Subject: Survey aircraft for our field crews

Hello,

We map quarries, forests and power lines, and most sites have no strip to land on. We want an electric fixed-wing survey drone that takes off and lands vertically. We and our partner firms would take 80 a year.

Please keep to our 2.5 m span class and to 12.5 kg ready to fly with the usual camera. That camera weighs 1.2 kg; other sensors go up to 2.2 kg in its place. It must survey for two hours on one pack at about 22 m/s, with a tenth of the charge left. One person must rig it without tools in ten minutes, and no piece may be longer than 1.5 m, or it won't go in our vans.

It has to use what we own. The pack is 44.4 V, 33 Ah, 100 x 210 x 112 mm plus its handle, and weighs 4.72 kg. The camera has a 76 mm top plate with a 28 mm spigot, 22 mm high, which holds its plug, and an M4 thread 30.5 mm ahead of the spigot's axis. It hangs 135 mm below that plate. The autopilot is 76 x 46 mm, the computer 58 x 76, the data radio 38 x 62 and the satellite receiver 46 x 46, all up to 24 mm high. The receiver contains the compass, so keep heavy currents away from it.

Crews land on grass and gravel, at up to 1 m/s and often with some forward drift. We fly from -10 to 40 °C and in light rain.

We aim to pay 15,000 euros each without the camera, and would put no more than 40,000 euros into tools. The maker should be a normal small-aircraft firm: machining, sheet cutting and forming, routing, welding, bonding and painting in house, with suppliers for printing, laminates, castings, mouldings, profiles, carbon tube and circuit boards.

Regards,
Head of flight operations

# The design

**What the weight asks for**

The pack and camera take 5.9 of the 12.5 kg. My running sum of pieces comes to about 13.7 kg with cables, so I size for 134 N, and for 144 N with the 2.2 kg sensor. The load cases are full thrust of rotors and pusher, 3 g in flight, a 1 m/s touchdown with 100 N of drag on a foot, and the pack at 9 g forward: 4.72 x 9 x 9.81 = 417 N.

**Hovering for two minutes, flying for two hours**

Tilting rotors would save the separate cruise drive, about 0.6 kg. But they put pivots and actuators in the path of full thrust, and one propeller must suit both hover and cruise. I take four fixed lift rotors on two booms under the wing and a pusher at the tail.

The lift propellers are 279 mm. At 406 mm the front disc would reach station 373 + 203 = 576, well past the wing's leading edge at 533. The small disc reaches 512. It costs current, about 80 A in hover, but two minutes of that is 2.7 of 33 Ah.

The centre of gravity lies near station 605 and the rotors at 373 and 943, so the front pair carries (943 - 605) / 570 = 59%, or 40 N each. That takes about 0.72 N m, against 1.1 N m rated. Full thrust is 63 to 68 N at 1.25 N m, with a peak of 1.36. The margin is 63/40, about 1.6, or about 1.45 in the thinner air at 40 °C. With the heavy sensor it is 63/45 = 1.4, which is thin.

The wing has 0.59 m² and needs a lift coefficient of 0.77 at 22 m/s. At a lift-to-drag ratio of 10, drag is 13.4 N. With 65% drive efficiency and 37 W of electronics, that draws about 11 A. The 432 mm pusher gives 76 N for climb and transition, at 2.5 N m peak. Its tip clears the ground by 300 - 216 = 84 mm.

A V-tail needs two panels and two servos, where a fin and tailplane need three panels. It also stays on the fuselage, so the booms carry no control surfaces.

**Skins without hand hours**

Carbon laminate would be lighter. But at 80 aircraft a year it means laying up every skin by hand, and I doubt that 15,000 euros would cover that. Injection tools for parts this size would use up the tooling money. So I form the skins from ASA sheet, 0.7 mm on the fuselage and 0.62 mm on the wing, and trim them on the router. The sculpted pieces (fairings, tips, ailerons, tail panels, booms) are sintered PA12, which needs no tools and allows hollow shapes with walls near 1 mm. Their hollows need holes to let the powder out. Flaps are 632 mm long, so they are sawn from a hollow ASA profile.

Plastic skins carry little load, so tubes and plywood do. Laser-cut plywood frames, side plates and decks tab together into the fuselage skeleton. Each wing hangs on carbon tubes.

ASA grows with heat and carbon hardly does. Only the rib over the boom is therefore bonded to the spar. The other ribs and the winglet slide on it, with room for 3 mm at the tip.

**Joints that a crew can't get wrong**

The main joiner is a 19.9 mm carbon tube with a 1.5 mm wall, and reaches past the booms. At 3 g each wing lifts 3 x 72 N, about 0.49 m outboard of the side plate: 106 N m. Over 371 mm³ that is 286 MPa in the joiner alone, with no help from its sleeve. A tube with most of its fibres lengthwise takes about twice that. A 9.9 mm rear joiner takes the twist.

One quick lock serves wings, tail panels, booms and payload, seven in all. A coned steel stud pushes a sprung slide aside, and the slide drops into its neck. The stud has more play than the joiners, so it only keeps the joint shut. Electrical plugs mate in the same movement, with each socket floating in rubber.

A boom needs more, because a lock with play would fret under a vibrating motor. The rear rotor at full thrust pries on the farther clamp with 68 x (943 - 754) / (754 - 586) = 77 N. Two M4 thumb screws give about 400 N each at 0.35 N m by hand. A tab keeps a boom off the wrong wing.

**Control surfaces**

All six have a 10 mm flat servo and a 1:1 parallel link. The flap is the worst: 551 Pa at 30 m/s x 0.0297 m² x 0.047 m x 0.5 = 0.38 N m, against 0.5 rated and 1.0 peak. Hinges are strips of cloth near the upper skin, which also close the gap. The camera brings its own pan and tilt drives.

**Standing on three legs**

The camera hangs 135 mm below its seat, so the seat stands 198 mm up and leaves 63 mm. The feet are 44 mm foam balls of 15 N/mm. At 250 N on each main leg and 340 N on the nose leg they store 2 x 2.08 + 3.85 = 8.0 J. A 14.7 kg aircraft at 1 m/s brings 7.4 J, as long as the rotors still carry its weight.

A main leg sees about 41 N m from the upward load and 28 N m from drag. Together that is about 300 MPa in the 14 x 1.5 mm carbon tube. An aluminium tie joins the two main sockets, so that their moments cancel in metal and not in plywood. Aluminium angles lead the drag into the side plates.

**Balance, current and access**

The sensor sits far forward, so the pack moves to suit it. Its sled drops into one of eight stations, 16 mm apart. One step shifts 4.72 x 16 = 76 kg mm, which nearly balances 0.17 kg of payload about 460 mm ahead. Below 0.35 kg of payload, ballast is added.

The distribution board lies low behind the pack. The pack's leads run outside the left side plate, plus and minus together. The satellite receiver sits high on the rear deck, about 110 mm above the pusher's controller. Each wing root passes 40 A in hover through contacts rated 60 A. A short of 375 A would warm a wing's or the pusher's lead by about 30 K a second, too fast for the pack's 250 A fuse alone. So each of these three feeds has a 125 A fuse on the board. It carries a wing's 128 A at full thrust, which lasts seconds, and opens within 3 s at 375 A, when the lead is about 90 K warmer. Airspeed hoses run from the nose probe to a sensor behind the payload.

The hatch is the whole back from the nose to behind the pack. It slides 6.5 mm forward and lifts off, which opens pack, main plug, board and autopilot. The pusher's controller comes down with a belly lid.

The skeleton is built first and wired, then the shells close round it. Fairings, tail roots and pylons are bonded with their mates locked in place, so that the bond takes up the scatter of the sintered pieces. Board, autopilot and belly lid go in last, by the same way they are serviced.

**Check against the request**

- Span 2.5 m: met, with about 2 x 1,248 = 2,496 mm over the winglets.
- 12.5 kg with camera: missed. I estimate 13.1 kg without cables and 13.7 kg with them, still to be weighed. This is the price of sheet and sintered nylon. Laminate skins would save part of the 1.2 kg at a cost still to be worked out: does the buyer want them, or will 13.7 kg do?
- 2.2 kg sensor: missed in hot weather. The thrust margin is 1.4 and falls to about 1.3 in the thinner air at 40 °C, so I limit this load to low, cool sites. Before it is released up to 40 °C, stronger motors, propellers, controllers and power plugs have to give a front rotor at least 1.6 x 45 = 72 N there; they add weight.
- Two hours at 22 m/s: (29.7 - 2.7) / 11 = 2.45 h; to be tested.
- No piece over 1.5 m: met. The fuselage with its probe is the longest, at 1,364 mm.
- Rigging: no tools needed; the ten minutes are to be tested.
- Pack, camera and electronics: the pack's 104 mm wide sled fits between side plates 108 mm apart, at all eight stations. The camera's spigot has a seat 28.2 mm wide and 22 mm deep, and goes 21.5 mm into it. Each unit has its place on a deck with more than 24 mm of height. Compass error is to be tested with the motors running.
- Touchdown at 1 m/s: to be tested. By calculation the feet take it if all three share it while the rotors still lift. Landings on one foot and with drift are the harder cases, whose loads on leg and socket, beyond the 100 N of drag above, have to be worked out first.
- -10 to 40 °C: missed at the hot end, where the usual camera too needs stronger lift drives, for 1.6 x 40 = 64 N on a front rotor. The wing has room to grow from -20 to 50 °C. Cooling in the heat and the pack's charge in frost are to be tested. Light rain: the booms' vents let water in and 6 mm holes drain it; to be tested.
- 80 a year, 15,000 euros and 40,000 euros of tools: not costed; pieces, hours and forming tools have yet to be priced. Formed skins, laser-cut frames, bought tubes and sintering are chosen with them in mind, and lie within the maker's trades or its suppliers'.

One more weak spot: the lift controllers have no fuses of their own, only their wing's 125 A fuse. In its 3 s at 375 A the thinner leads in a boom would warm by over 1,000 K and begin to melt. Before release, each lift controller's feed needs a fuse at the boom's plug that carries full thrust but blows before a shorted lead burns. Its rating and its place among the leads are still to be worked out. The model doesn't have these fuses yet, nor the stronger motors, propellers, controllers and power plugs for flights at up to 40 °C.

design.py (build123d, millimetres) builds the pieces and their assembly, and ends with product, the parts list, where each made piece names the folder of its shop programs. Its other words: bodies: what moves as one, the first standing still; joins: how the copies of a body hold; joints: a tree, each at 0 in the pose drawn; stops: copies that meet at the end of a range; loops: pins that close a linkage; springs: their two ends; cables: drawn only; order: each copy with the way it comes from, and how far; show: about six seconds of the product at work; yearly: how many are made in a year; spec: the ratings, loads, sizes and flows of such a product; drives: what moves each axis; tools: tool points with their payload; balances: it walks, flies, swims or balances. Part 1 of 5:

FILE: design.py
"""Electric quadplane for survey work: 2.5 m span, four lift rotors, V-tail and pusher."""

import math
from functools import cache

from build123d import *


# x runs along the span to the left (port) tip, y aft (the station), z up.
SEAM_Z = 300  # seam of the fuselage and pusher axis, above the floor
BOOM_Z = 290  # boom axes, low enough for the flaps to go down over them
WING_Z = 340  # chord plane of the wing, at the spar
WING_INCIDENCE, TAIL_INCIDENCE = 3, -2.5  # nose up, about spar and rod, so that the ruddervators trail in the cruise
BOND = 0.18  # bond line under a formed skin, and in a seat that stays as it is sintered
FIT = 0.1  # bond line or play between cut pieces, and in a sintered seat that is milled to size
LEAD_IN = 0.5  # chamfer at the mouth of a bore
JOINT_GAP = 0.5  # between the faces of a field joint and behind its plug, so that these never stop it before its lock is home
PLY, THICK_PLY, PLATE = 3, 6, 3  # plywood; aluminium and steel plate
WALL, FAIRING_WALL, AILERON_WALL, THIN_WALL = 0.95, 1.2, 1.0, 0.85  # sintered covers and tips; root fairings; ailerons; ruddervators and strips

# Fuselage: station, half width, height above and depth below the seam, fullness above and below
HULL = (
    (7, 4, 4, 4, 2.0, 2.0),
    (15, 23, 20, 22, 2.0, 2.0),
    (38, 45, 39, 44, 2.1, 2.1),
    (78, 66, 56, 66, 2.2, 2.3),
    (138, 83, 72, 87, 2.3, 2.6),
    (228, 92, 83, 100, 2.4, 3.0),
    (330, 94, 88, 105, 2.5, 3.3),
    (560, 94, 90, 105, 2.6, 3.3),
    (800, 94, 89, 105, 2.6, 3.3),
    (915, 92, 85, 98, 2.6, 3.0),
    (1005, 84, 77, 84, 2.5, 2.6),
    (1110, 63, 59, 61, 2.2, 2.2),
    (1215, 31, 31, 31, 2.0, 2.0),
)
NOSE_Y, HULL_END, HULL_DRAFT = HULL[0][0], 1203, 1
SHELL, TIP_SHELL, TIP_THINS = 0.7, 0.9, 30  # the lower shell, which is drawn deeper, thins to that share at its tip, over that length
# The hatch is the whole back from the nose to the line across it. Its sides lie in the shells' seam and along the root fairings,
# and its catches are inside: it slides forward and lifts off. Corners of its edge: x, station, radius
HATCH_EDGE = ((110, 473, 0), (80, 473, 20), (64, 530, 150), (63.5, 600, 150), (85, 798, 16))
HATCH_END, HATCH_GAP, HATCH_SLIDE, LID_GAP = HATCH_EDGE[-1][1], 0.8, 6.5, 0.4
RIM_OUT, RIM_T, COVER_HOLE_D = 8, 1.5, 4
HATCH_RIM, HATCH_RIM_T = 6, 2.4  # to each side of the seam
HATCH_RIM_EDGE = ((492, 54), (660, 60.5), (700, 54), (740, 45.5), (780, 36))  # station and height of its blunt lower edge, which passes over the rear sleeve
GUTTER, GUTTER_DEPTH, DRAIN_D, DRAIN_AT = (1.5, -3.5), 1.4, 4, (81, 780)  # under the hatch's seam; it drains outside the side plates
TONGUE_W, CATCH_T, CATCH_L, CATCH_BAR, CATCH_LAND, CATCH_BARB = 20, 2.6, 14, (3, 2.6), 6, 0.8
BOW_Y, BOW_DEPTH, BOW_T = 455, 8, 1.5  # keeps the hatch's section
MAGNET, MAGNET_X, MAGNET_Y = (6, 3), 50.5, 604  # two pairs hold the hatch's long edges down, behind the pack's way out
BELLY_LID_Y, BELLY_LID_W, BELLY_LID_R, BELLY_LEDGE, BELLY_SCREW_Y, BELLY_DRAIN_Y = (840, 980), 64, 12, 6, (847, 973), (380, 790, 998)  # the last drain lies behind the deck frame
CHIN_Y, CHIN, ACCESS_D = 56, (40, 22), 8  # cooling air inlet; holes in the belly for the driver, which also drain it
DECK_HOLE_Y, DECK_HOLE_W, DECK_HOLE_R = (935, 1070), 54, 14  # air inlet under the deck cover
DECK_SCREW_Y, DECK_INSERT_DROP = (924, 1081), 2.1
# Deck cover: station, half width, height of its widest line and of its crown, fullness
DECK_COVER = ((908, 38, 76, 94, 4.0), (970, 44, 68, 92, 3.6), (1040, 47, 54, 83, 3.0), (1110, 42, 38, 65, 2.6), (1160, 33, 22, 51, 2.3), (1198, 25, 14, 40, 2.1))
ANTENNA_X, ANTENNA_Y, ANTENNA_D, ANTENNA_Z = 73, 858, 6, (-16, 7)
ANTENNA_SEAT = (11, 12)  # diameter and depth of the boss under the shell
PROBE_D, PROBE_TIP_D, PROBE_OUT, PROBE_STEP, PROBE_END = 6, 4, 85, 45, 35
PROBE_SLEEVE_D, PROBE_SLEEVE_L, HOSE_D = 7, 85, 2.5  # the hoses pass the sleeve, so the probe pulls out with them
SWITCH_AT, SWITCH_D = (76, 150), 7  # arming switch, under the nose's left cheek and well ahead of the rotors

# Skeleton of the fuselage
NOSE_FRAME_Y, LEG_FRAME_Y, BAY_FRONT_Y, BAY_REAR_Y, DECK_FRAME_Y, TAIL_FRAME_Y, FIREWALL_Y = 85, 250, 356, 809, 990, 1091, 1154
NOSE_WINDOW = (0, 27, 70, 32, 15)  # in the nose frame, for the hatch's tongue
LONGERON_Y, LONGERON_W = (78, 1164), 7
SIDE_X, SIDE_Z = 54, (-94, 66)  # inner face, lower and upper edge of the side plates
TRAY_Z, CARRIER_Z, FRONT_DECK_Z, PILOT_DECK_Z, UPPER_DECK_Z = -88, -53, -28, 34, 40  # undersides
TAB_W, DECK_TAB_X, SIDE_TAB_Z, TRAY_TAB_Y, PILOT_TAB_Y = 12, 18, (-60, 14), (390, 495, 595, 690, 780), (652, 678)
BATTERY, HANDLE = (100, 210, 112), (84, 20, 24)
SLED_T, SLED_LIP, SLED_CHEEK = 1.5, (2.5, 22), (1.6, 20)  # floor; thickness and height of the end walls; thickness and length of their cheeks
SLED_PLAY = (0.5, 1)  # at each side and each end of the pack, which foam tape takes up
PEG_D, PEG_PITCH, PEG_PLAY = 8, (80, 128), 0.8
# The pack's pegs drop into the tray at one of eight stations: the first for a payload of 0.35 kg, and one further aft for each 0.17 kg more.
# From 0.35 to 2.2 kg the centre of gravity so stays between stations 607 and 584, 5 to 15% of the chord ahead of the neutral point; a lighter payload is made up to 0.35 kg.
TRIM_Y = range(468, 581, 16)
BATTERY_Y, BATTERY_Z = TRIM_Y[5], TRAY_Z + PLY + SLED_T
STRAP_NOTCH_Y, STRAP_W, STRAP_T = range(420, 621, 50), 20, 1.5
STRAP_Y = STRAP_NOTCH_Y[2], STRAP_NOTCH_Y[4]
MAIN_LEAD_D, TIE_Y, TIE_Z, TIE_W, TIE_T, TIE_SLOT = 6.3, (457, 554, 677), -53, 2.5, 1, 2.2  # the main leads are tied to the left side plate
BOARD, BOARD_R, BOARD_Y, BOARD_HOLE_X, BOARD_HOLE_Y = (96, 112, 2), 4, 745, 43, (-51, 40)  # distribution board; a driver reaches its screws through the hatch
STANDOFF = 10
BOARD_Z = TRAY_Z + PLY + STANDOFF
# On the board: screw terminals for plus and minus, ahead of and behind the rear sleeve, and the middles of the sockets
TERMINALS = {"battery": ((22, -44), (-22, -44)), "left": ((40, -4), (24, -4)), "right": ((-40, -4), (-24, -4)), "pusher": ((8, -4), (-8, -4))}
TERMINAL_PINS, TERMINAL_PITCH, TERMINAL_HOLE = {"battery": 5, "left": 4, "right": 4, "pusher": 4}, 2.54, 1.475  # their square fields of press-fit pins
BRANCH_FUSE, FUSE_AT = (30, 10, 12), ((22, 12), (-22, 12), (0, 28))  # pitch of a fuse's two terminals, width and height; places for left wing, right wing and pusher
SOCKETS = {"left wing": (30, 43), "right wing": (-30, 43), "outputs": (10, 43), "autopilot": (-8, 43), "backup": (-18, 43), "payload": (-33, 52), "computer": (-24, 52),
           "left tail": (12, 52), "pusher": (0, 52), "right tail": (-12, 52), "radio": (24, 52)}
# Bought boxes: size, place of the middle of the underside, pitch of the two screws along x and y
AUTOPILOT = ((76, 46, 24), (0, 665, PILOT_DECK_Z + PLY), (66, 0))
COMPUTER = ((58, 76, 24), (-27, 300, FRONT_DECK_Z + PLY), (0, 66))
RADIO = ((38, 62, 16), (32, 300, FRONT_DECK_Z + PLY), (0, 52))
PUSHER_ESC = ((40, 84, 20), (0, 910, -86), (0, 74))  # on the belly lid, far from the compass in the satellite receiver
SATELLITE = ((46, 46, 16), (0, 964, UPPER_DECK_Z + PLY), (30, 0))
ADSB = ((38, 26, 10), (0, 858, UPPER_DECK_Z + PLY), (28, 0))
AIRSPEED = ((22, 32, 12), (0, 212, CARRIER_Z + THICK_PLY), (0, 22))
MAIN_PLUG, MAIN_PLUG_Z = (30, 13, 26), 14

# Legs
LEG_D, LEG_WALL = 14, 1.5
FOOT_D, FOOT_DROP = 44, 10  # a foam ball, whose middle lies that far beyond the tube; at 1 m/s it holds a main leg to 250 N and the nose leg to 340 N
LEG_SOCKET, LEG_BOSS_W, LEG_FLANGE, LEG_BOLTS, LEG_FLOOR = (36, 18, 40), 20, 6, (28, 28), 6
NOSE_LEG_Z, MAIN_LEG_TOP, MAIN_LEG_SPLAY = -55, (32, -38), 38
LEG_PIN_Z, DOUBLER_W, DOUBLER_FOOT, WASHER_T = -20, 60, -97, 0.5
LEG_ANGLE, LEG_ANGLE_Z = (20, 40), (-83, -25)  # flange on the bay's rear frame and web on the side plate; lower and upper end
ANGLE_SCREW_Y, ANGLE_SCREW_Z = BAY_REAR_Y - 30, (-73, -35)

# Wing
ROOT_X, KINK_X, TIP_X = 132, 472, 1198
WING_LE, WING_LE_SWEEP = 533, 2.9
WING_TE, WING_TE_SWEEP = 833, -4  # at the centreline
FLAP_CHORD, TE_T = 47, 1.0  # of all control surfaces
WING_FOIL = (0.13, 0.03, 10.5, -2.8)  # thickness, camber, upper and lower surface at the hinge line
SKIN, NOSE_SKIN = 0.62, 0.48  # the sheet thins where it is drawn into the nose
AILERON_X, AILERON_MITRE, END_GAP = (764, 1172), 7, 1.2
AILERON_RANGE, FLAP_RANGE = (-28, 22), (-20, 5)  # trailing edge up is positive
RIB_X, RIB_T, RIB_RIM, ROOT_RIB_W = (228, 310, 500, 606, 708, 810, 910, 1002, 1094), 1.5, 4.5, 14.5
NOSE_LAP, NOSE_SPLIT_X, PROFILE_WALL = 10, 805, 0.6  # strips behind the skins' front seam; wall of the rear spars and flaps
SPAR_Y, REAR_JOINER_Y, SPAR_Z = 628, 725, 6
JOINER_D, REAR_JOINER_D, OUTER_SPAR_D, TUBE_WALL, JOINER_WALL = 20, 10, 14, 1, 1.5
SPAR_D, REAR_SLEEVE_D = JOINER_D + 2 * TUBE_WALL, REAR_JOINER_D + 2 * TUBE_WALL
JOINER_X, REAR_JOINER_X, JOINER_PLAY, SPAR_END, REAR_SLEEVE_END = 450, 416, 1.5, 612, 424  # both joiners reach over the booms
# The plastic wing grows with heat and its carbon spar doesn't: the boom rib is bonded to spar and rear sleeve, and the other ribs and the winglet slide on them.
# From -20 to 50 C the root moves by 1 mm and the tip by 3 mm, for which the spar's ends have room.
SPAR_START, OUTER_SPAR_X, TIP_BORE_END = ROOT_X + 1.5, (JOINER_X + JOINER_PLAY, 1195), TIP_X + 2
BUSH_L, REAR_SPAR_W, TIP_SPIGOT = 16, 11, 12
WING_LOCK_Y, WING_LOCK_Z, WING_PLUG_Y, LEAD_HOLE_Y = 588, -2, 676, 656
# Root fairing: x, leading edge, trailing edge, growth of the upper and of the lower surface
FAIRING = ((62, 460, 888, 1.27, 3.0), (86, 478, 872, 1.12, 2.5), (92, 496, 858, 1.09, 2.0), (98, 513, 841, 1.06, 1.55), (106, 524, 831, 1.03, 1.22), (118, 531, 825, 1.01, 1.04))
FAIRING_EDGE = ((75.5, 497), (66.5, 540), (65, 600), (69.5, 645), (77, 700), (84, 760), (87.5, 798))  # in plan; it ends blunt here, not in a feather
FAIRING_NOSE = ((80, 488), (82.5, 484), (86, 481))  # the same round its nose
FAIRING_CHIN = ((481, -1), (488, -6), (495, -10), (505, -14.5), (520, -18.5), (535, -23))  # and below, seen from the side
FAIRING_SOLID_Y = 506  # its nose is solid up to here
# Winglet: x and z of the chord, its cant, leading edge, trailing edge
WINGLET = ((1210, 2, 16, 573, 750), (1222, 7, 32, 580, 753), (1233, 15, 48, 597, 755), (1241, 27, 62, 629, 758), (1246, 40, 74, 683, 760))
LIGHT_AT, LIGHT_D = (1208, 640), 8

# Tail, in its own plane: x runs out along the panel from where the two planes meet
TAIL_Z, TAIL_DIHEDRAL = 272, 44
TAIL_LE, TAIL_LE_SWEEP = 949, 24.9
TAIL_TE, TAIL_TE_SWEEP = 1188, 10.5
TAIL_ROOT, TAIL_ROOT_SLANT, TAIL_TIP_X = (121, 1000), 11.3, 425  # a point of the root joint, and its slant
TAIL_FOIL = (0.12, 0, 5.7, -5.7)
TAIL_TIP = ((432, 1152, 1268, 0.95), (439, 1166, 1269, 0.85), (443, 1183, 1261, 0.7), (446, 1205, 1238, 0.6))  # x, leading and trailing edge, thinning
TAIL_FLARE = ((8, 1.04), (16, 1.14), (26, 1.34), (38, 1.65), (52, 2.0))  # depth from the root joint, growth
TAIL_WALL, TAIL_RIB_X = 0.82, (262, 340)
RUDDER_END, RUDDER_RANGE = 376, (-20, 28)
TAIL_ROD_D, TAIL_ROD_Y, TAIL_ROD_X = 8, 1082, (22, 250)
TAIL_PIN_D, TAIL_PIN_Y, TAIL_PIN_X = 4, 1144, (81, 109)  # it sets the panel's incidence and takes its twist
TAIL_ROD_PLAY, TAIL_PIN_PLAY = 0.05, 0.03  # in their reamed bores, which leaves the panel 0.07 degree
TAIL_LOCK_Y, TAIL_LOCK_Z, TAIL_PLUG_Y = 1053, -3, 1104

# Hinges, servos and links
HINGE_GAP, HINGE_DEPTH, CLOTH, CLOTH_GRIP = 1.0, 1.5, 0.5, 7
SERVO, SERVO_SHAFT, SERVO_LUGS, SERVO_NOSE = (10, 30, 35), 7.5, (-26, 11), 4  # output 7.5 from the aft end
ARM, LINK, HORN_T, HORN_PLAY, PIN_D = 20, 48, 2, 0.05, 2  # a horn's eye is reamed to its standard pin, so that the link has little slack
WING_SERVO, FLAP_SERVO, TAIL_SERVO = (880, 2.9), (572, 3.1), (222, 2.0)  # place along the span, tilt to the lower surface
HORN_FOOT = (24, 22, 1)  # of a flap's horn
COVER, COVER_X, COVER_Y, COVER_SEAT, COVER_SCREWS = (60, 55, 1.5), -17, -7.5, -6.2, (50, 45)
PILOT_D = 1.7  # for the 2.2 screws

# Quick lock: z is the way the stud goes in, y points to the button
LOCK_W, LOCK_Y, LOCK_T, LOCK_FLOOR, LOCK_RIM = 29, (-12, 6), 7, 3.7, 1.5
SLIDE_W, STEM_W, SLIDE_PLAY, LOCK_TRAVEL, LOCK_REACH = 13.8, 8, 0.2, 1.5, 11
LOCK_SCREWS, LOCK_SCREW_HOLE, LOCK_COUNTERBORE, LOCK_BACK = (10.7, -3), 2.4, (4.6, 2), 9.5
STUD_D, STUD_NECK, STUD_TIP, STUD_COLLAR, STUD_FLATS, STUD_THREAD = 5, 3, 13, (8, 2.7), 7, 7
STUD_BORE = 5.3  # wider than the play of joiners, rods, pins and cradles, so that these carry the load and the stud only keeps the joint shut
STUD_SEAT = STUD_COLLAR[1]  # from the lock's face to the face that carries the stud: the collar on the housing is the joint's only stop
LOCK_OVERTRAVEL = 0.3  # the stud's neck then reaches that far past the slide at its deepest, whatever the scatter of the sintered seats
SPRING_D, SPRING_WIRE, SPRING_FITTED, SPRING_FREE = 3, 0.35, 7, 9.5
BUTTON = (12, 8, 4)
POWER_PLUG, SIGNAL_PLUG, PAYLOAD_PLUG = (24, 16, 13), (12, 6, 8), (20, 8, 8)
COLLAR = 1  # rubber round each of their sockets, in which it floats by half as much each way

# Booms and lift rotors
BOOM_X, ROTOR_Y = 408, (373, 943)
BOOM_W, BOOM_H, BOOM_FULL, BOOM_WALL = 43, 44, 3.2, 1.4
ARM_L, ARM_SPIGOT = 172, 28
ARM_SOCKET_WALL, ARM_SPIGOT_WALL, ARM_SCREW_Y = 2.5, 2, (ARM_L + 8, ARM_L + 20)
BOOM_ARM = ((8, 29, 15, 16), (26, 22, 16.5, 17.5), (45, 19, 18, 19), (110, 21, 21, 21), (150, BOOM_W / 2, BOOM_H / 2, BOOM_H / 2), (ARM_L, BOOM_W / 2, BOOM_H / 2, BOOM_H / 2))  # from the rotor: half width, top, bottom; it flares into the pod
POD_D, POD_Z, POD_FLOOR_D, MOTOR_Z, MOTOR_PLATE_D = 64, (-20, 19), 34, 16, 59
VENT_Y, VENT_W, PORT_Y, PORT = (66, 110), 17, 55, 10
BOOM_DRAIN_D, ARM_DRAIN_Y, BOOM_DRAIN_Y = 6, ARM_L - 10, (640, 720)  # let the rain out: at each arm's lowest place, and on both sides of the plug's cross wall
PLATE_PCD, PLATE_LUG = 50, (8.5, 5)  # four screws draw each motor plate down on lugs in its pod
LIFT_ESC = ((28, 60, 14), (0, 78, -4), (0, 40))  # in its arm, as the boxes above
BUTTON_Y, BOOM_PLUG_Y = 608, 650
# The joint so has no play; the lock only finds the boom's place and keeps its plug home.
CLAMP_Y, CLAMP_POST_D, CLAMP_SEAT, CLAMP_SCREW_L, CLAMP_KNOB, CLAMP_TURNS = (586, 733), 8, (12, 0.5), 50, (16, 8), 8
BOOM_KEY, BOOM_KEY_AT = (4, 8, 6), (9, 710)  # a tab that lies outboard: on the wrong wing the boom can't rise to its lock and plug
BOOM_STUD_Z, BOOM_PLUG_Z, BOOM_TRAVEL, RISER_Y = 9, -6, 15, 679
PYLON_Y, PYLON_W, PYLON_SCREW_Y, BOOM_RIB_W, PYLON_GRIP = (552, 754), 32, (574, 708), 32, 4.5
PYLON_TOP, CRADLE_T = 47, 1.4  # before it is fitted to the wing's lower surface; its floor
MOTOR_D, MOTOR_H, MOTOR_PCD = 56, 42, 25  # four M3 on 25
HUB_D, HUB_H, HUB_SCREWS = 20, 7, 12  # two M3 at 12
# Propellers: pitch, and radius, chord and thickness of the blade
LIFT_PROP = (178, ((8, 14, 6), (22, 19, 5), (38, 26, 4.2), (55, 29, 3.6), (80, 27, 2.9), (105, 21, 2.1), (125, 14, 1.4), (139.5, 5, 0.8)))
PUSHER_PROP = (254, ((11, 12, 8), (30, 21, 7), (55, 28, 5.5), (85, 27, 4.4), (120, 22, 3.4), (160, 15, 2.4), (195, 9, 1.6), (216, 4, 1)))
ROTOR_ANGLES = (44, 44, 130, 51)

# Pusher
PUSHER_D, PUSHER_L, PUSHER_PCD, PUSHER_SHAFT = 50, 56, 30, 8  # four M4 on 30
CROSS_PCD, CROSS_W, CROSS_D = 57, 10, 65  # the motor's cross, which passes the open end of the fuselage
DRIVER_D, DRIVER_L, BACKPLATE_D, BACKPLATE_T = 22, 28, 34, 4
PUSHER_HUB, SPINNER_D, SPINNER_L, SPINNER_THREAD = (28, 13), 28, 22, 11

# Payload
GIMBAL_Y, MOUNT_D, MOUNT_Z, MOUNT_SEAT, MOUNT_SCREW_R = 137, 80, -102, (28, 22), 24
MOUNT_GRIP, TEE_NUT = 5, (4, 5, 10, 1)  # under the heads of its screws; barrel and flange of their nuts
MOUNT_STUD_Y, YOKE_W, BALL_D, BALL_DROP = -30.5, 128, 106, 82


def tan(degrees):
    return math.tan(math.radians(degrees))


def cos(degrees):
    return math.cos(math.radians(degrees))


def sin(degrees):
    return math.sin(math.radians(degrees))


def facing(origin, way, x_dir=None):
    """A place whose z points that way."""
    return Plane(origin=origin, x_dir=x_dir, z_dir=way).location


def other_side(place):
    """The same place on the right half of the aircraft."""
    p = Plane(place)
    return facing((-p.origin.X, p.origin.Y, p.origin.Z), (-p.z_dir.X, p.z_dir.Y, p.z_dir.Z), (p.x_dir.X, -p.x_dir.Y, -p.x_dir.Z))


def both(*places):
    return [p for place in places for p in (place, other_side(place))]


def block(xs, ys, zs, at=Location(), mode=Mode.ADD):
    """Adds or cuts a block between these limits."""
    add(at * Solid.make_box(xs[1] - xs[0], ys[1] - ys[0], zs[1] - zs[0], Plane((xs[0], ys[0], zs[0]))), mode=mode)


def boss(d, zs, at=Location(), mode=Mode.ADD):
    """Adds or cuts a round along the z of a place."""
    add(at * Solid.make_cylinder(d / 2, zs[1] - zs[0], Plane((0, 0, zs[0]))), mode=mode)


def bore(d, zs, at=Location(), lead=0):
    """Cuts a hole, with a lead-in at its first end if asked."""
    boss(d, zs, at, Mode.SUBTRACT)
    if lead:
        add(at * Solid.make_cone(d / 2 + lead, d / 2 - lead, 2 * lead, Plane((0, 0, zs[0]))), mode=Mode.SUBTRACT)


def sunk_screw(at, grip):
    """Cuts the way of an M3 screw that comes from below, and whose head lies that far under a place."""
    bore(3.4, (-grip, 0), at)
    bore(6.2, (-60, -grip), at)


def about(size, middle=0):
    return middle - size / 2, middle + size / 2


def middle(span):
    return (span[0] + span[1]) / 2


def turned(*profile):
    """Revolves a profile of radius and height about z."""
    add(Solid.revolve(Face(Wire.make_polygon([(r, 0, z) for r, z in profile])), 360, Axis.Z))


def other_hand(piece):
    with BuildPart() as part:
        add(mirror(piece, Plane.YZ, mode=Mode.PRIVATE))
    return part.part


def across_bed(piece, turn=None):
    """A long piece lies diagonally in the sintering bed, or slanted on the former's platen."""
    with BuildPart() as part:
        add((turn or PRINT_TURN) * piece)
    return part.part


def blend(rows, at):
    """The row at a place between the given rows, on curves that never overshoot them."""
    rates = [[(v - u) / (b[0] - a[0]) for u, v in zip(a, b)] for a, b in zip(rows, rows[1:])]
    slopes = [rates[0], *([2 * p * q / (p + q) if p * q > 0 else 0 for p, q in zip(a, b)] for a, b in zip(rates, rates[1:])), rates[-1]]
    k = min(max(sum(row[0] <= at for row in rows) - 1, 0), len(rows) - 2)
    h = rows[k + 1][0] - rows[k][0]
    t = (at - rows[k][0]) / h
    return [(1 + 2 * t) * (1 - t) ** 2 * a + t * (1 - t) ** 2 * h * p + t * t * (3 - 2 * t) * b + t * t * (t - 1) * h * q
            for a, b, p, q in zip(rows[k], rows[k + 1], slopes[k], slopes[k + 1])][1:]


def arch(y, half, rise, full, base=0, draft=0):
    """Half of a full oval across the fuselage's direction, from +x over the crown to -x."""
    def point(angle):
        reach = (abs(cos(angle)) ** full + abs(sin(angle)) ** full) ** (-1 / full)
        z = rise * reach * sin(angle)
        return Vector((half - abs(z) * tan(draft)) * reach * cos(angle), y, base + z)

    step = rise * math.pi / 20
    ways = [Vector(-abs(step) * tan(draft), 0, way * step) for way in (1, -1)]
    return Edge.make_spline([point(9 * k) for k in range(21)], ways, parameters=list(range(21)), scale=False)


def closed(*edges):
    """The edges, which run head to tail, joined by lines into an outline."""
    gaps = [(a @ 1, b @ 0) for a, b in zip(edges, edges[1:] + edges[:1])]
    return Wire([e for edge, (p, q) in zip(edges, gaps) for e in ([edge, Edge.make_line(p, q)] if (p - q).length > 1e-6 else [edge])])


def hull_sizes(y, inset=0):
    """Half width, height, depth and the two fullnesses of the fuselage at a station, that far inside its skin."""
    rows = [(math.sqrt(row[0] - NOSE_Y), *row[1:]) for row in HULL]
    outer = blend(rows, math.sqrt(y - NOSE_Y))
    near = [(blend(rows, math.sqrt(max(y - NOSE_Y + inset * sin(a), 0))), inset * cos(a)) for a in range(-90, 91, 6)]
    sizes = [(min if inset > 0 else max)(row[k] - back for row, back in near) for k in range(3)]
    corner = [(outer[0] * 2 ** (-1 / full) - (outer[0] - sizes[0]) / math.sqrt(2)) / sizes[0] for full in outer[3:]]
    return sizes + [-1 / math.log2(c) for c in corner]


def hull_z(x, y, side=1, inset=0):
    """Height of the upper or lower surface of the fuselage."""
    half, top, bottom, *fulls = hull_sizes(y, inset)
    full = fulls[side < 0]
    return (top if side > 0 else -bottom) * (1 - abs(x / half) ** full) ** (1 / full)


def on_hull(x, y, side):
    """A place on the upper or lower shell, whose z points out of it."""
    def point(dx=0, dy=0):
        z = hull_z(x + dx, y + dy, side)
        return Vector((x + dx) * (1 - abs(z) * tan(HULL_DRAFT) / hull_sizes(y + dy)[0]), y + dy, z)

    across, along = point(dx=0.5) - point(dx=-0.5), point(dy=0.5) - point(dy=-0.5)
    return facing(point(), across.cross(along) * side, across)


def hull_arch(y, side, inset=0, gap=0):
    """The upper or lower half of a section, from half a gap beside the seam."""
    half, top, bottom, upper, lower = hull_sizes(y, inset)
    rise, full = (top, upper) if side > 0 else (bottom, lower)
    return arch(y, half, side * (rise - gap / 2), full, side * gap / 2, HULL_DRAFT)


def hull_stations(ys):
    """Close together at the nose, where the lines turn fast."""
    return [ys[0] + (ys[1] - ys[0]) * (1 - cos(3 * k)) / (1 - cos(150)) for k in range(51)]


@cache
def hull(inset=0):
    """The fuselage as a solid, that far inside its skin."""
    return Solid.make_loft([Wire([hull_arch(y, side, inset) for side in (1, -1)]) for y in hull_stations((NOSE_Y, HULL[-1][0]))])


def boom_section(y, half, top, bottom, inset=0):
    return Wire([arch(y, half - inset, top - inset, BOOM_FULL), arch(y, half - inset, inset - bottom, BOOM_FULL)])


def boom_prism(ys, inset=0):
    return Solid.extrude(Face(boom_section(ys[0], BOOM_W / 2, BOOM_H / 2, BOOM_H / 2, inset)), (0, ys[1] - ys[0], 0))


def foil_points(nose, hinge, foil, side, inset=0):
    """Stations and heights of one surface of a four-digit aerofoil, from its nose to the hinge line."""
    thick, camber, *at_hinge = foil
    chord = hinge - nose + FLAP_CHORD
    last = 1 - FLAP_CHORD / chord

    def plain(u):
        half = 5 * thick * (0.2969 * math.sqrt(u) - 0.126 * u - 0.3516 * u**2 + 0.2843 * u**3 - 0.1015 * u**4)
        mean = camber * (1 - ((u - 0.4) / (0.4 if u < 0.4 else 0.6)) ** 2)
        return chord * (mean + side * half)

    def height(u):
        return plain(u) + (at_hinge[side < 0] - plain(last)) * (u / last) ** 2

    points = [(nose + inset, 0)]
    for k in range(1, 15):
        u = last * (k / 14) ** 2
        lean = math.atan((height(u + 1e-6) - height(u)) / (1e-6 * chord))
        points.append((nose + u * chord + side * inset * math.sin(lean) * (k < 14), height(u) - side * inset * math.cos(lean)))
    return points


def foil_edge(points):
    """A surface of an aerofoil through its points, square to the chord at the nose."""
    chord = (points[-1] - points[0]).normalized()
    first = points[1] - points[0]
    ways = [first - chord * first.dot(chord), (points[-1] - points[-2]) * 1.5 - (points[-2] - points[-3]) * 0.5]
    return Edge.make_spline(points, ways, parameters=list(range(len(points))), scale=False)


def foil_wire(upper, lower, tail=()):
    """An aerofoil, cut off at the hinge line or run out to the two points of its trailing edge."""
    corners = [upper[-1], *tail, lower[-1]]
    return Wire([foil_edge(upper), *(Edge.make_line(a, b) for a, b in zip(corners, corners[1:])), foil_edge(lower)])


def wing_le(x):
    return WING_LE + max(x - KINK_X, 0) * tan(WING_LE_SWEEP)


def wing_te(x):
    return WING_TE + x * tan(WING_TE_SWEEP)


def wing_points(x, side, inset=0):
    """One surface of the wing at x: straight rulings from the root to the kink, and from there to the tip."""
    ends = (ROOT_X, KINK_X) if x <= KINK_X else (KINK_X, TIP_X)
    a, b = ([Vector(e, *p) for p in foil_points(wing_le(e), wing_te(e) - FLAP_CHORD, WING_FOIL, side, inset)] for e in ends)
    return [p + (q - p) * ((x - ends[0]) / (ends[1] - ends[0])) for p, q in zip(a, b)]


def wing_section(x, inset=0):
    return foil_wire(wing_points(x, 1, inset), wing_points(x, -1, inset))


def wing_core(xs, inset=SKIN + BOND):
    """The room between the skins; a stretch that crosses the kink names it as well."""
    return Solid.make_loft([wing_section(x, inset) for x in xs], ruled=True)


def height_at(points, y):
    return blend([(p.Y, p.Z) for p in points], y)[0]


def scaled_section(x, nose, tail, place, inset=0, growth=(1, 1)):
    """The wing's section at x, stretched from nose to tail; place turns a station and a height into a point."""
    ratio = (tail - nose) / (wing_te(x) - wing_le(x))
    upper, lower = ([place(nose + (q.Y - wing_le(x)) * ratio, p.Z * grow + q.Z - p.Z) for p, q in zip(wing_points(x, side), wing_points(x, side, inset))]
                    for side, grow in zip((1, -1), growth))
    edge = [place(tail, side * (TE_T / 2 - inset)) for side in (1, -1)]
    return foil_wire(upper, lower, [p + (q - p) * (0.6 if inset else 1) for p, q in zip((upper[-1], lower[-1]), edge)])  # a room ends short of the trailing edge


def tail_root_x(y):
    return TAIL_ROOT[0] - (y - TAIL_ROOT[1]) * tan(TAIL_ROOT_SLANT)


def tail_lines(x=None):
    """Stations of the tail's leading edge, hinge line and trailing edge at x, or on the root joint."""
    lines = ((TAIL_LE, TAIL_LE_SWEEP), (TAIL_TE - FLAP_CHORD, TAIL_TE_SWEEP), (TAIL_TE, TAIL_TE_SWEEP))
    if x is None:
        return [(y + tail_root_x(0) * tan(sweep)) / (1 + tan(TAIL_ROOT_SLANT) * tan(sweep)) for y, sweep in lines]
    return [y + x * tan(sweep) for y, sweep in lines]


def tail_points(share, side, inset=0):
    """One surface of the tail, on to its trailing edge, at a share of the way from the root joint to the tip."""
    ends = []
    for (nose, hinge, tail), x_of in ((tail_lines(), tail_root_x), (tail_lines(TAIL_TIP_X), lambda y: TAIL_TIP_X)):
        ends.append([Vector(x_of(y), y, z) for y, z in foil_points(nose, hinge, TAIL_FOIL, side, inset) + [(tail, side * TE_T / 2)]])
    return [p + (q - p) * share for p, q in zip(*ends)]


def tail_section(share, inset=0, place=lambda p: p):
    upper, lower = ([place(p) for p in tail_points(share, side, inset)[:-1]] for side in (1, -1))
    edge = place(tail_points(share, 1)[-1])
    return foil_wire(upper, lower, () if inset else [Vector(edge.X, edge.Y, z) for z in (TE_T / 2, -TE_T / 2)])


def tail_share(x, y):
    return (x - tail_root_x(y)) / (TAIL_TIP_X - tail_root_x(y))


class Surface:
    """A control surface. Its frame lies on the chord plane, x along the hinge line from its inner end, y aft."""

    def __init__(self, start, end_x, sweep, mitres, foil, travel, servo, lower_surface):
        self.frame = Pos(*start) * Rot(0, 0, sweep)
        self.length, self.chord = (end_x - start[0]) / cos(sweep), FLAP_CHORD * cos(sweep)
        self.mitres = [sweep - mitre for mitre in mitres]  # of its two ends
        self.top, self.bottom, self.travel = *foil[2:], travel
        self.slope = -math.degrees(math.atan((self.top - TE_T / 2) / self.chord))
        self.horn_x = (servo[0] - start[0]) / cos(sweep)
        self.axis = Pos(self.horn_x, HINGE_GAP / 2, self.top - HINGE_DEPTH)
        self.cloth = Pos(self.length / 2, HINGE_GAP / 2, self.top - HINGE_DEPTH) * Rot(self.slope + 2, 0, 0)
        z = lower_surface((self.frame * self.axis * Pos(0, -LINK, 0)).position) - COVER_SEAT + COVER[2]
        self.link_angle = math.degrees(math.asin((self.axis.position.Z - z) / LINK))
        self.shaft = self.axis * Rot(self.link_angle, 0, 0) * Pos(0, -LINK, 0) * Rot(-self.link_angle, 0, 0)
        self.bay = self.frame * self.shaft * Rot(servo[1], 0, 0)
        self.link = self.frame * self.shaft * Pos(0, 0, -ARM) * Rot(self.link_angle, 0, 0)

    def wedge(self, y):
        """Upper and lower surface at y behind the hinge line."""
        return [z + (side * TE_T / 2 - z) * y / self.chord for z, side in ((self.top, 1), (self.bottom, -1))]


def wing_surface(xs, mitres, travel, servo):
    return Surface((xs[0], wing_te(xs[0]) - FLAP_CHORD), xs[1], WING_TE_SWEEP, mitres, WING_FOIL, travel, servo, lambda p: height_at(wing_points(p.X, -1), p.Y))


AILERON = wing_surface(AILERON_X, (AILERON_MITRE, 0), AILERON_RANGE, WING_SERVO)
FLAP = wing_surface((ROOT_X - JOINT_GAP + END_GAP, AILERON_X[0] - END_GAP), (0, AILERON_MITRE), FLAP_RANGE, FLAP_SERVO)
RUDDER_X = tail_root_x(tail_lines()[1]) + END_GAP
RUDDER = Surface((RUDDER_X, tail_lines(RUDDER_X)[1]), RUDDER_END, TAIL_TE_SWEEP, (TAIL_ROOT_SLANT, 0), TAIL_FOIL, RUDDER_RANGE, TAIL_SERVO,
                 lambda p: height_at(tail_points(tail_share(p.X, p.Y), -1), p.Y))
PRINT_TURN, SKIN_TURN = Rot(0, 0, 45), {1: Rot(0, 0, 12), -1: Rot(0, 0, 30)}


def rigged(y, z, incidence):
    """Turns a wing or tail nose up about a line along its span."""
    return Pos(0, y, z) * Rot(-incidence, 0, 0) * Pos(0, -y, -z)


# Frames of the main parts, on the left side
BODY = Pos(0, 0, SEAM_Z)
WING = Pos(0, 0, WING_Z) * rigged(SPAR_Y, SPAR_Z, WING_INCIDENCE)
TAIL = Pos(0, 0, TAIL_Z) * Rot(0, -TAIL_DIHEDRAL, 0) * rigged(TAIL_ROD_Y, 0, TAIL_INCIDENCE)
BOOM = Pos(BOOM_X, 0, BOOM_Z)
WING_IN_BODY, TAIL_IN_BODY, BOOM_IN_WING = BODY.inverse() * WING, BODY.inverse() * TAIL, WING.inverse() * BOOM


def spanwise(y, z, x=0):
    """A place whose z points out along the span and whose x points aft."""
    return facing((x, y, z), (1, 0, 0), (0, 1, 0))


def aftward(y, z=0, x=0):
    """A place whose z points aft and whose y points up."""
    return facing((x, y, z), (0, 1, 0), (-1, 0, 0))


def seen_from(frame, *point):
    """A point of a frame, in the coordinates in which that frame is placed."""
    return tuple((frame * Pos(*point)).position)


def over_boom(y, side):
    """Height of the wing's upper or lower surface over the boom's axis, which lies level."""
    return height_at([Vector(seen_from(BOOM_IN_WING.inverse(), p)) for p in wing_points(BOOM_X, side)], y)


# Locks, plugs and legs, each in the frame of its part
WING_LOCK = facing((ROOT_X - STUD_SEAT, WING_LOCK_Y, WING_LOCK_Z), (-1, 0, 0), (0, 1, 0))
WING_PLUG = facing((ROOT_X - JOINT_GAP, WING_PLUG_Y, SPAR_Z), (-1, 0, 0), (0, 1, 0))
TAIL_LOCK = facing((tail_root_x(TAIL_LOCK_Y + LOCK_W / 2 + 2) - JOINT_GAP + LOCK_T, TAIL_LOCK_Y, TAIL_LOCK_Z), (-1, 0, 0), (0, 1, 0))
TAIL_PLUG = facing((tail_root_x(TAIL_PLUG_Y), TAIL_PLUG_Y, 0), (-1, 0, 0), (0, 1, 0))
BOOM_LOCK = aftward(BUTTON_Y - (LOCK_FLOOR + LOCK_T) / 2, BOOM_STUD_Z)
BOOM_PLUG = aftward(BOOM_PLUG_Y, BOOM_PLUG_Z)
BUTTON_TOP = over_boom(BUTTON_Y, 1)
MOUNT = Pos(0, GIMBAL_Y, MOUNT_Z)
MOUNT_LOCK = Pos(0, MOUNT_STUD_Y, STUD_SEAT) * Rot(0, 0, 180)
MOUNT_PLUG = Pos(0, 0, MOUNT_SEAT[1] + JOINT_GAP)
LEG_AXIS = LEG_SOCKET[1] / 2
NOSE_LEG = Pos(0, LEG_FRAME_Y + PLY + LEG_AXIS, NOSE_LEG_Z)
MAIN_LEG = Pos(MAIN_LEG_TOP[0], BAY_REAR_Y + PLY + PLATE + LEG_AXIS, MAIN_LEG_TOP[1]) * Rot(0, -MAIN_LEG_SPLAY, 0)
NOSE_LEG_L = SEAM_Z + NOSE_LEG_Z - FOOT_D / 2 - FOOT_DROP - LEG_FLOOR
MAIN_LEG_L = (SEAM_Z + MAIN_LEG_TOP[1] - FOOT_D / 2) / cos(MAIN_LEG_SPLAY) - FOOT_DROP - LEG_FLOOR
LEG_BOLT_AT = [(sx * LEG_BOLTS[0] / 2, -LEG_SOCKET[2] / 2 + sz * LEG_BOLTS[1] / 2) for sx in (1, -1) for sz in (1, -1)]
ANGLE_CORNER = Pos(SIDE_X - FIT, BAY_REAR_Y) * Rot(0, 0, 180)  # x runs along the leg angle's flange, y along its web
BOARD_HOLE_AT = [(x, y) for x in (BOARD_HOLE_X, -BOARD_HOLE_X) for y in BOARD_HOLE_Y]
SWITCH, BELLY_SCREWS = on_hull(*SWITCH_AT, -1) * Pos(0, 0, 0.05), [on_hull(0, y, -1) for y in BELLY_SCREW_Y]
HATCH_MAGNET = on_hull(MAGNET_X, MAGNET_Y, 1) * Pos(0, 0, -SHELL - BOND - MAGNET[1])  # its underside
RIM_MAGNET = HATCH_MAGNET * Pos(0, 0, -BOND - MAGNET[1])
SWITCH_HOLE = SWITCH * Pos(0, 0, 2) * Rot(180, 0, 0)
COVER_SCREW_AT = [(COVER_X + sx * COVER_SCREWS[0] / 2, COVER_Y + sy * COVER_SCREWS[1] / 2) for sx in (1, -1) for sy in (1, -1)]
MOUNT_SCREW_AT = [(MOUNT_SCREW_R * cos(a), GIMBAL_Y + MOUNT_SCREW_R * sin(a)) for a in (90, 210, 330)]
SERVO_LUG_X = -SERVO_NOSE - SERVO[2] / 2
# Holes through the shells: place, whose z points into the fuselage, and diameter
SIDE_HOLES = both(*(WING_IN_BODY * facing((100, y, SPAR_Z), (-1, 0, 0), (0, 1, 0)) for y in (SPAR_Y, REAR_JOINER_Y, WING_PLUG_Y)),
                  *(TAIL_IN_BODY * facing((100, y, 0), (-1, 0, 0), (0, 1, 0)) for y in (TAIL_ROD_Y, TAIL_PLUG_Y)))
SIDE_HOLE_D = [d for d in (SPAR_D + 1, REAR_SLEEVE_D + 1, 22, TAIL_ROD_D + 2, 7) for _ in range(2)]
LEG_HOLES = [leg * Pos(0, 0, -100) for leg in (NOSE_LEG, *both(MAIN_LEG))]
LEG_PINS = [NOSE_LEG * spanwise(0, LEG_PIN_Z, LEG_BOSS_W / 2), *both(MAIN_LEG * Rot(0, 0, 180) * spanwise(0, LEG_PIN_Z, LEG_BOSS_W / 2))]  # z points to the driver
LEG_ACCESS = [pin * Pos(0, 0, 95) * Rot(180, 0, 0) for pin in LEG_PINS]
PROBE_HOLE_D, MOUNT_HOLE_D, SWITCH_HOLE_D, LEG_HOLE_D = PROBE_SLEEVE_D + 0.3, MOUNT_D + 0.3, SWITCH_D + 0.1, LEG_D + 1


# ---------------------------------------------------------------- fuselage


def opening(ys, width, radius, grow):
    with BuildSketch() as sketch, Locations((0, middle(ys))):
        RectangleRounded(width + 2 * grow, ys[1] - ys[0] + 2 * grow, radius + grow)
    return sketch.sketch


@cache
def hatch_outline(grow=0):
    """The plan of the opening under the hatch, open to the sides and the front."""
    left = [(HATCH_EDGE[0][0], -20, 0), *HATCH_EDGE]
    corners = left + [(-x, y, r) for x, y, r in left[::-1]]
    with BuildSketch() as sketch:
        Polygon(*(corner[:2] for corner in corners), align=None)
        for x, y, r in corners:
            if r:
                fillet(sketch.vertices().sort_by_distance((x, y, 0))[0], r)
        if grow:
            offset(amount=grow, kind=Kind.INTERSECTION)
    return sketch.sketch


def deck_hole_outline(grow=0):
    return opening(DECK_HOLE_Y, DECK_HOLE_W, DECK_HOLE_R, grow)


def belly_lid_outline(grow=0):
    return opening(BELLY_LID_Y, BELLY_LID_W, BELLY_LID_R, grow)


@cache
def hull_layer(side, outer, inner, ys=(NOSE_Y, HULL_END)):
    """What lies between two depths under the upper or lower surface."""
    def thinned(y):
        return inner * min(TIP_SHELL + (1 - TIP_SHELL) * (y - NOSE_Y) / TIP_THINS, 1) if side < 0 else inner

    return Solid.make_loft([closed(hull_arch(y, side, outer, BOND), hull_arch(y, side, thinned(y), BOND).reversed()) for y in hull_stations(ys)])


def make_upper_shell():
    with BuildPart() as shell:
        add(hull_layer(1, 0, SHELL))
        extrude(hatch_outline(), 100, mode=Mode.SUBTRACT)
        extrude(deck_hole_outline(), 100, mode=Mode.SUBTRACT)
        for x in (ANTENNA_X, -ANTENNA_X):
            bore(ANTENNA_D, (0, 100), Pos(x, ANTENNA_Y))
        for y in DECK_SCREW_Y:
            bore(COVER_HOLE_D, (0, 100), Pos(0, y))
        for place, d in zip(SIDE_HOLES, SIDE_HOLE_D):
            bore(d, (0, 40), place)
    return shell.part


def box_screws(box):
    _, (x, y, z), (dx, dy) = box
    return [(x + side * dx / 2, y + side * dy / 2, z) for side in (-1, 1)]


ACCESS_AT = [p[:2] for box in (AIRSPEED, COMPUTER, RADIO, AUTOPILOT) for p in box_screws(box)] + [(0, y) for y in BELLY_DRAIN_Y]


def chin_outline():
    with BuildSketch() as sketch, Locations((0, CHIN_Y)):
        RectangleRounded(*CHIN, 9)
    return sketch.sketch


def make_lower_shell():
    with BuildPart() as shell:
        add(hull_layer(-1, 0, SHELL))
        extrude(chin_outline(), -120, mode=Mode.SUBTRACT)
        bore(MOUNT_HOLE_D, (-120, 0), Pos(0, GIMBAL_Y))
        extrude(belly_lid_outline(), -120, mode=Mode.SUBTRACT)
        bore(SWITCH_HOLE_D, (0, 8), SWITCH_HOLE)
        for x, y in ACCESS_AT:
            bore(ACCESS_D, (-120, 0), Pos(x, y))
        for place in LEG_HOLES:
            bore(LEG_HOLE_D, (0, 70), place)
        for place in LEG_ACCESS:
            bore(ACCESS_D, (0, 50), place)
        bore(PROBE_HOLE_D, (-1, 12), aftward(NOSE_Y) * Rot(0, 0, 90))
    return shell.part


def make_hatch():
    with BuildPart() as hatch:
        add(hull_layer(1, 0, SHELL))
        extrude(hatch_outline(-HATCH_GAP), 100, mode=Mode.INTERSECT)
        bore(PROBE_HOLE_D, (-1, 12), aftward(NOSE_Y) * Rot(0, 0, -90))
    return hatch.part


CATCH_Y, CATCH_Z = HATCH_END - HATCH_RIM - CATCH_LAND, hull_z(0, HATCH_END) - SHELL - BOND - HATCH_RIM_T - 2.2  # front and underside of the rim's bar, which the catch grips
MIDSHIPS = (LEG_FRAME_Y, FIREWALL_Y)


def magnet_lug(at):
    """Reaches in from the left ledge, under a magnet of the hatch."""
    d, height = MAGNET
    with BuildPart() as lug:
        with BuildSketch(at * Plane.XZ.location):
            Polygon((0, -1.2), (7, -1.2), (11.5, height), (8, height + 1.2), (d / 2 + 1.5, height + 1.2), (d / 2 + 1.5, height), (0, height), align=None)
        extrude(amount=d / 2 + 1.5, both=True)
        boss(d + 2.8, (-1.2, height), at)
        bore(d + 2 * BOND, (0, height), at)
    return lug.part

def make_hatch_rim():
    """The ledge bonded under the edge of the upper shell, with a gutter under the seam and a bar for the hatch's catch."""
    with BuildPart() as gutter:
        add(hull_layer(1, 0, SHELL + BOND + GUTTER_DEPTH, MIDSHIPS))
        extrude(hatch_outline(GUTTER[0]), 100, mode=Mode.INTERSECT)
        extrude(hatch_outline(GUTTER[1]), 100, mode=Mode.SUBTRACT)
    lug, (bar, bar_t) = magnet_lug(RIM_MAGNET), CATCH_BAR
    with BuildPart() as rim:
        add(hull_layer(1, SHELL + BOND, SHELL + BOND + HATCH_RIM_T, MIDSHIPS))
        with BuildSketch(Plane.YZ):
            Polygon(*HATCH_RIM_EDGE, (BAY_REAR_Y, HATCH_RIM_EDGE[-1][1]), (BAY_REAR_Y, 100), (HATCH_RIM_EDGE[0][0], 100), align=None)
        extrude(amount=100, both=True, mode=Mode.INTERSECT)
        extrude(hatch_outline(HATCH_RIM), 100, mode=Mode.INTERSECT)
        extrude(hatch_outline(-HATCH_RIM), 100, mode=Mode.SUBTRACT)
        add([lug, other_hand(lug)])
        with BuildSketch(Plane.YZ), Locations((CATCH_Y, CATCH_Z)):
            Polygon((0, 0), (bar, 0), (bar, 1.2), (CATCH_LAND + 3, 1.2), (CATCH_LAND + 4, bar_t), (0, bar_t), align=None)
        extrude(amount=TONGUE_W / 2 + 2, both=True)
        add(gutter.part, mode=Mode.SUBTRACT)
        for x, y in paired(DRAIN_AT):
            bore(DRAIN_D, (0, 100), Pos(x, y))
    return rim.part


def make_hatch_tongue():
    """Bonded under the front of the hatch; it reaches aft through the nose frame, with 2 of play for the hatch's growth with heat."""
    top = NOSE_WINDOW[1] + NOSE_WINDOW[3] / 2 - 2 * FIT
    with BuildPart() as tongue:
        with BuildSketch(Plane.YZ), Locations((NOSE_FRAME_Y, top)):
            Polygon((-2, 30), (-2, 0), (3.5, 0), (5.5, -1), (5.5, -2.5), (-5, -2.5), (-5, 6), (-16, 6), (-16, 30), align=None)
        extrude(amount=TONGUE_W / 2, both=True)
        add(hull(SHELL + BOND), mode=Mode.INTERSECT)
    return tongue.part


def make_hatch_catch():
    """Bonded under the rear of the hatch. Its jaw slides over the rim's bar and its arm under it, and the barb snaps in behind; the air pushes it shut, and 40 N of a hand open it."""
    behind, crest, jaw, end = CATCH_BAR[0] + FIT, CATCH_BARB + FIT, CATCH_BAR[1] + 2 * FIT, CATCH_LAND - 0.3
    with BuildPart() as catch:
        with BuildSketch(Plane.YZ), Locations((CATCH_Y, CATCH_Z - FIT)):
            Polygon((end, 10), (end, jaw + LEAD_IN), (end - LEAD_IN, jaw), (1 - CATCH_L, jaw), (-CATCH_L, jaw / 2), (1 - CATCH_L, 0),
                    (behind, 0), (behind + crest, crest), (behind + crest + 0.2, crest), (HATCH_SLIDE - 0.5, -0.2),
                    (HATCH_SLIDE - 0.5, -CATCH_T), (-CATCH_L - 4, -CATCH_T), (-CATCH_L - 16, 3), (-CATCH_L - 16, 10), align=None)
        extrude(amount=TONGUE_W / 2, both=True)
        add(hull(SHELL + BOND), mode=Mode.INTERSECT)
    return catch.part


def make_hatch_bow():
    """Bonded on edge across the hatch, where its skirts end. It lies flat, as the frames do."""
    half, top, _, full, _ = hull_sizes(BOW_Y, SHELL + BOND)
    outer, inner = (Face(Plane.XZ.to_local_coords(closed(arch(0, half - depth, top - depth, full, draft=HULL_DRAFT)))) for depth in (0, BOW_DEPTH))
    with BuildPart() as bow:
        with BuildSketch():
            add(outer)
            add(inner, mode=Mode.SUBTRACT)
            Rectangle(4 * half, 2 * THICK_PLY, mode=Mode.SUBTRACT)
        extrude(amount=BOW_T, dir=(0, 0, -1))
    return bow.part


def make_deck_rim():
    """Stiffens the air inlet, and carries the inserts for the deck cover."""
    with BuildPart() as rim:
        add(hull_layer(1, SHELL + BOND, SHELL + BOND + RIM_T, MIDSHIPS))
        with BuildSketch():
            add(deck_hole_outline(RIM_OUT))
            with Locations(*((0, y) for y in DECK_SCREW_Y)):
                Circle(7)
            add(deck_hole_outline(), mode=Mode.SUBTRACT)
        extrude(amount=100, mode=Mode.INTERSECT)
        for y in DECK_SCREW_Y:
            boss(9, (hull_z(0, y) - 10, hull_z(0, y) - DECK_INSERT_DROP), Pos(0, y))
            bore(4, (hull_z(0, y) - 10, 100), Pos(0, y))  # M3 insert
    return rim.part


@cache
def make_left_antenna_seat():
    """Bonded under the thin shell, round an antenna."""
    (d, depth), top = ANTENNA_SEAT, hull_z(ANTENNA_X, ANTENNA_Y)
    with BuildPart() as seat:
        boss(d, (top - depth, 100), Pos(ANTENNA_X, ANTENNA_Y))
        add(hull(SHELL + BOND), mode=Mode.INTERSECT)
        bore(ANTENNA_D - FIT + 2 * BOND, (top - depth, 100), Pos(ANTENNA_X, ANTENNA_Y))
    return seat.part


def make_right_antenna_seat():
    return other_hand(make_left_antenna_seat())


def make_belly_rim():
    """The ledge bonded round the opening in the belly, with the inserts for its lid."""
    with BuildPart() as rim:
        add(hull_layer(-1, SHELL + BOND, SHELL + BOND + RIM_T, MIDSHIPS))
        extrude(belly_lid_outline(RIM_OUT), -120, mode=Mode.INTERSECT)
        extrude(belly_lid_outline(-BELLY_LEDGE), -120, mode=Mode.SUBTRACT)
        for place in BELLY_SCREWS:
            boss(9, (-9, -SHELL - BOND - 0.03), place)
            bore(4, (-9, 0), place)  # M3 insert
    return rim.part


def make_belly_lid():
    """The pusher's controller lies on its two rails, and comes down with it to be unplugged."""
    seat = PUSHER_ESC[1][2]
    with BuildPart() as skin:
        add(hull_layer(-1, 0, SHELL + BOND - 0.03, MIDSHIPS))
        extrude(belly_lid_outline(-LID_GAP), -120, mode=Mode.INTERSECT)
    with BuildPart() as lid:
        for x in (-12, 12):
            block(about(1.5, x), BELLY_SCREW_Y, (-120, seat))
        for x, y, _ in box_screws(PUSHER_ESC):
            boss(9.5, (-120, seat), Pos(x, y))
        add(hull(SHELL / 2), mode=Mode.INTERSECT)
        add(skin.part)
        for x, y, _ in box_screws(PUSHER_ESC):
            sunk_screw(Pos(x, y, seat), PLY)
        for place in BELLY_SCREWS:
            bore(3.4, (-3, 1), place)
    return lid.part


def deck_cover_top(y):
    return blend(DECK_COVER, y)[2]


def deck_cover_form(ys, inset):
    stations = [ys[0] + (ys[1] - ys[0]) * k / 11 for k in range(12)]
    rows = [(y, *blend(DECK_COVER, y)) for y in stations]
    return Solid.make_loft([closed(arch(y, half - inset, top - base - inset, full, base - inset / 10)) for y, half, base, top, full in rows])


def make_deck_cover():
    """The raised cover over the satellite receiver; its open front takes in air for the pusher."""
    with BuildPart() as cover:
        add(deck_cover_form((DECK_COVER[0][0], DECK_COVER[-1][0]), 0))
        add(deck_cover_form((DECK_COVER[0][0] - 2, DECK_COVER[-2][0]), WALL), mode=Mode.SUBTRACT)
        for y in DECK_SCREW_Y:
            boss(10, (hull_z(0, y) - 3, deck_cover_top(y + 5) - 0.3), Pos(0, y))
        add(hull(-0.04), mode=Mode.SUBTRACT)
        for y in DECK_SCREW_Y:
            bore(3.4, (0, 100), Pos(0, y))
            bore(6.2, (deck_cover_top(y) - 2.5, 100), Pos(0, y))
    return cover.part


def longeron_x(y):
    """Outer edge of the longeron, which carries the seam of the shells."""
    half, top, _, full, _ = hull_sizes(y, SHELL + BOND - 0.03)
    return (half - THICK_PLY / 2 * tan(HULL_DRAFT)) * (1 - (THICK_PLY / 2 / top) ** full) ** (1 / full)


def make_longeron():
    stations = [LONGERON_Y[0] + (LONGERON_Y[1] - LONGERON_Y[0]) * k / 60 for k in range(61)]
    with BuildPart() as longeron:
        with BuildSketch():
            with BuildLine():
                outer = Spline(*((longeron_x(y), y) for y in stations))
                inner = Spline(*((longeron_x(y) - LONGERON_W, y) for y in stations))
                Line(outer @ 0, inner @ 0)
                Line(outer @ 1, inner @ 1)
            make_face()
        extrude(amount=THICK_PLY / 2, both=True)
    return longeron.part


def deck_slots(z, thick=PLY):
    return [(x, z + thick / 2, TAB_W, thick) for x in (DECK_TAB_X, -DECK_TAB_X)]


def leg_bolts(*legs):
    points = [(leg * Pos(x, 0, z)).position for leg in legs for x, z in LEG_BOLT_AT]
    return [(p.X, p.Z, 3.4) for p in points]


def paired(*rows):
    return [(side * x, *rest) for x, *rest in rows for side in (1, -1)]


def frame(y, thick, windows, slots=(), holes=()):
    """A frame that fills the shells at a station, notched for the longerons. It lies flat: its y is the aircraft's z."""
    narrow = min((y, y + thick), key=lambda s: hull_sizes(s)[0])
    half, top, bottom, upper, lower = hull_sizes(narrow, SHELL + BOND)
    outline = Plane.XZ.to_local_coords(Wire([arch(0, half, top, upper, draft=HULL_DRAFT), arch(0, half, -bottom, lower, draft=HULL_DRAFT)]))
    notch = longeron_x(narrow) - LONGERON_W - FIT
    with BuildPart() as part:
        with BuildSketch():
            add(Face(outline))
            with Locations((notch + 10, 0), (-notch - 10, 0)):
                Rectangle(20, THICK_PLY + 2 * FIT, mode=Mode.SUBTRACT)
            for x, z, w, h, r in windows:
                with Locations((x, z)):
                    RectangleRounded(w, h, r, mode=Mode.SUBTRACT)
            for x, z, w, h in slots:
                with Locations((x, z)):
                    Rectangle(w + 2 * FIT, h + 2 * FIT, mode=Mode.SUBTRACT)
            for x, z, d in holes:
                with Locations((x, z)):
                    Circle(d / 2, mode=Mode.SUBTRACT)
        extrude(amount=thick, dir=(0, 0, -1))
    return part.part


BAY_SLOTS = paired(*((SIDE_X + PLY / 2, z, PLY, TAB_W) for z in SIDE_TAB_Z)) + deck_slots(TRAY_Z)


def make_nose_frame():
    return frame(NOSE_FRAME_Y, PLY, [NOSE_WINDOW, (0, -26, 88, 30, 14)], deck_slots(CARRIER_Z, THICK_PLY), [(0, 0, PROBE_SLEEVE_D + 2 * FIT)])


def make_leg_frame():
    return frame(LEG_FRAME_Y, PLY, [(0, 26, 150, 88, 42), *paired((54, -52, 38, 40, 16))], deck_slots(CARRIER_Z, THICK_PLY) + deck_slots(FRONT_DECK_Z), leg_bolts(NOSE_LEG))


def make_leg_doubler():
    """Backs the leg frame between payload carrier and belly, where the nose leg's drag bends it."""
    zs = (DOUBLER_FOOT, CARRIER_Z - FIT)
    with BuildPart() as doubler:
        with BuildSketch():
            with Locations((0, middle(zs))):
                RectangleRounded(DOUBLER_W, zs[1] - zs[0], 6)
            for x, z, d in leg_bolts(NOSE_LEG):
                with Locations((x, z)):
                    Circle(d / 2, mode=Mode.SUBTRACT)
        extrude(amount=PLY, dir=(0, 0, -1))
    return doubler.part


def make_bay_front_frame():
    """Open under the hatch, so that a hand reaches the main plug, the computer and the radio."""
    top = [(0, MAIN_PLUG_Z + 50, 100, 100, 14), (0, 90, 200, 60, 1)]
    windows = [*top, (0, -56, 88, 38, 14), *paired((34, -6, 24, 22, 8), (71, -38, 20, 52, 8), (72, 26, 14, 28, 6))]
    return frame(BAY_FRONT_Y, PLY, windows, BAY_SLOTS + deck_slots(FRONT_DECK_Z))


LEG_WINDOW = (0, -54, 26, 28, 8)  # for the pusher's and the tail's leads


def make_bay_rear_frame():
    windows = [(0, 63, 80, 24, 11), (0, 10, 90, 42, 14), LEG_WINDOW, *paired((72, 26, 16, 30, 7), (74, -22, 16, 24, 7))]
    return frame(BAY_REAR_Y, PLY, windows, BAY_SLOTS + deck_slots(UPPER_DECK_Z), leg_bolts(*both(MAIN_LEG)))


def make_leg_tie():
    """Lies between the bay's rear frame and the main legs' sockets. Their moments cancel in it, and the plywood takes only their thrust."""
    bolts = [(x, z) for x, z, _ in leg_bolts(*both(MAIN_LEG))]
    outer = sorted(bolts, key=lambda p: abs(p[0]))[2:]
    with BuildPart() as tie:
        with BuildSketch():
            Polygon(*sorted(outer, key=lambda p: math.atan2(p[1] - LEG_WINDOW[1], p[0])), align=None)
            offset(amount=7)
            with Locations(LEG_WINDOW[:2]):
                RectangleRounded(*LEG_WINDOW[2:], mode=Mode.SUBTRACT)
            with Locations(*bolts):
                Circle(1.6, mode=Mode.SUBTRACT)
        extrude(amount=PLATE, dir=(0, 0, -1))
    return tie.part


def under_angle(x):
    return SIDE_X - LEG_ANGLE[0] < abs(x) < SIDE_X


ANGLE_BOLTS = [facing((SIDE_X - FIT - x, 0, z), (0, 1, 0)) for x, z, _ in leg_bolts(MAIN_LEG) if under_angle(x)]
ANGLE_SCREWS = [spanwise(BAY_REAR_Y - ANGLE_SCREW_Y, z) for z in ANGLE_SCREW_Z]
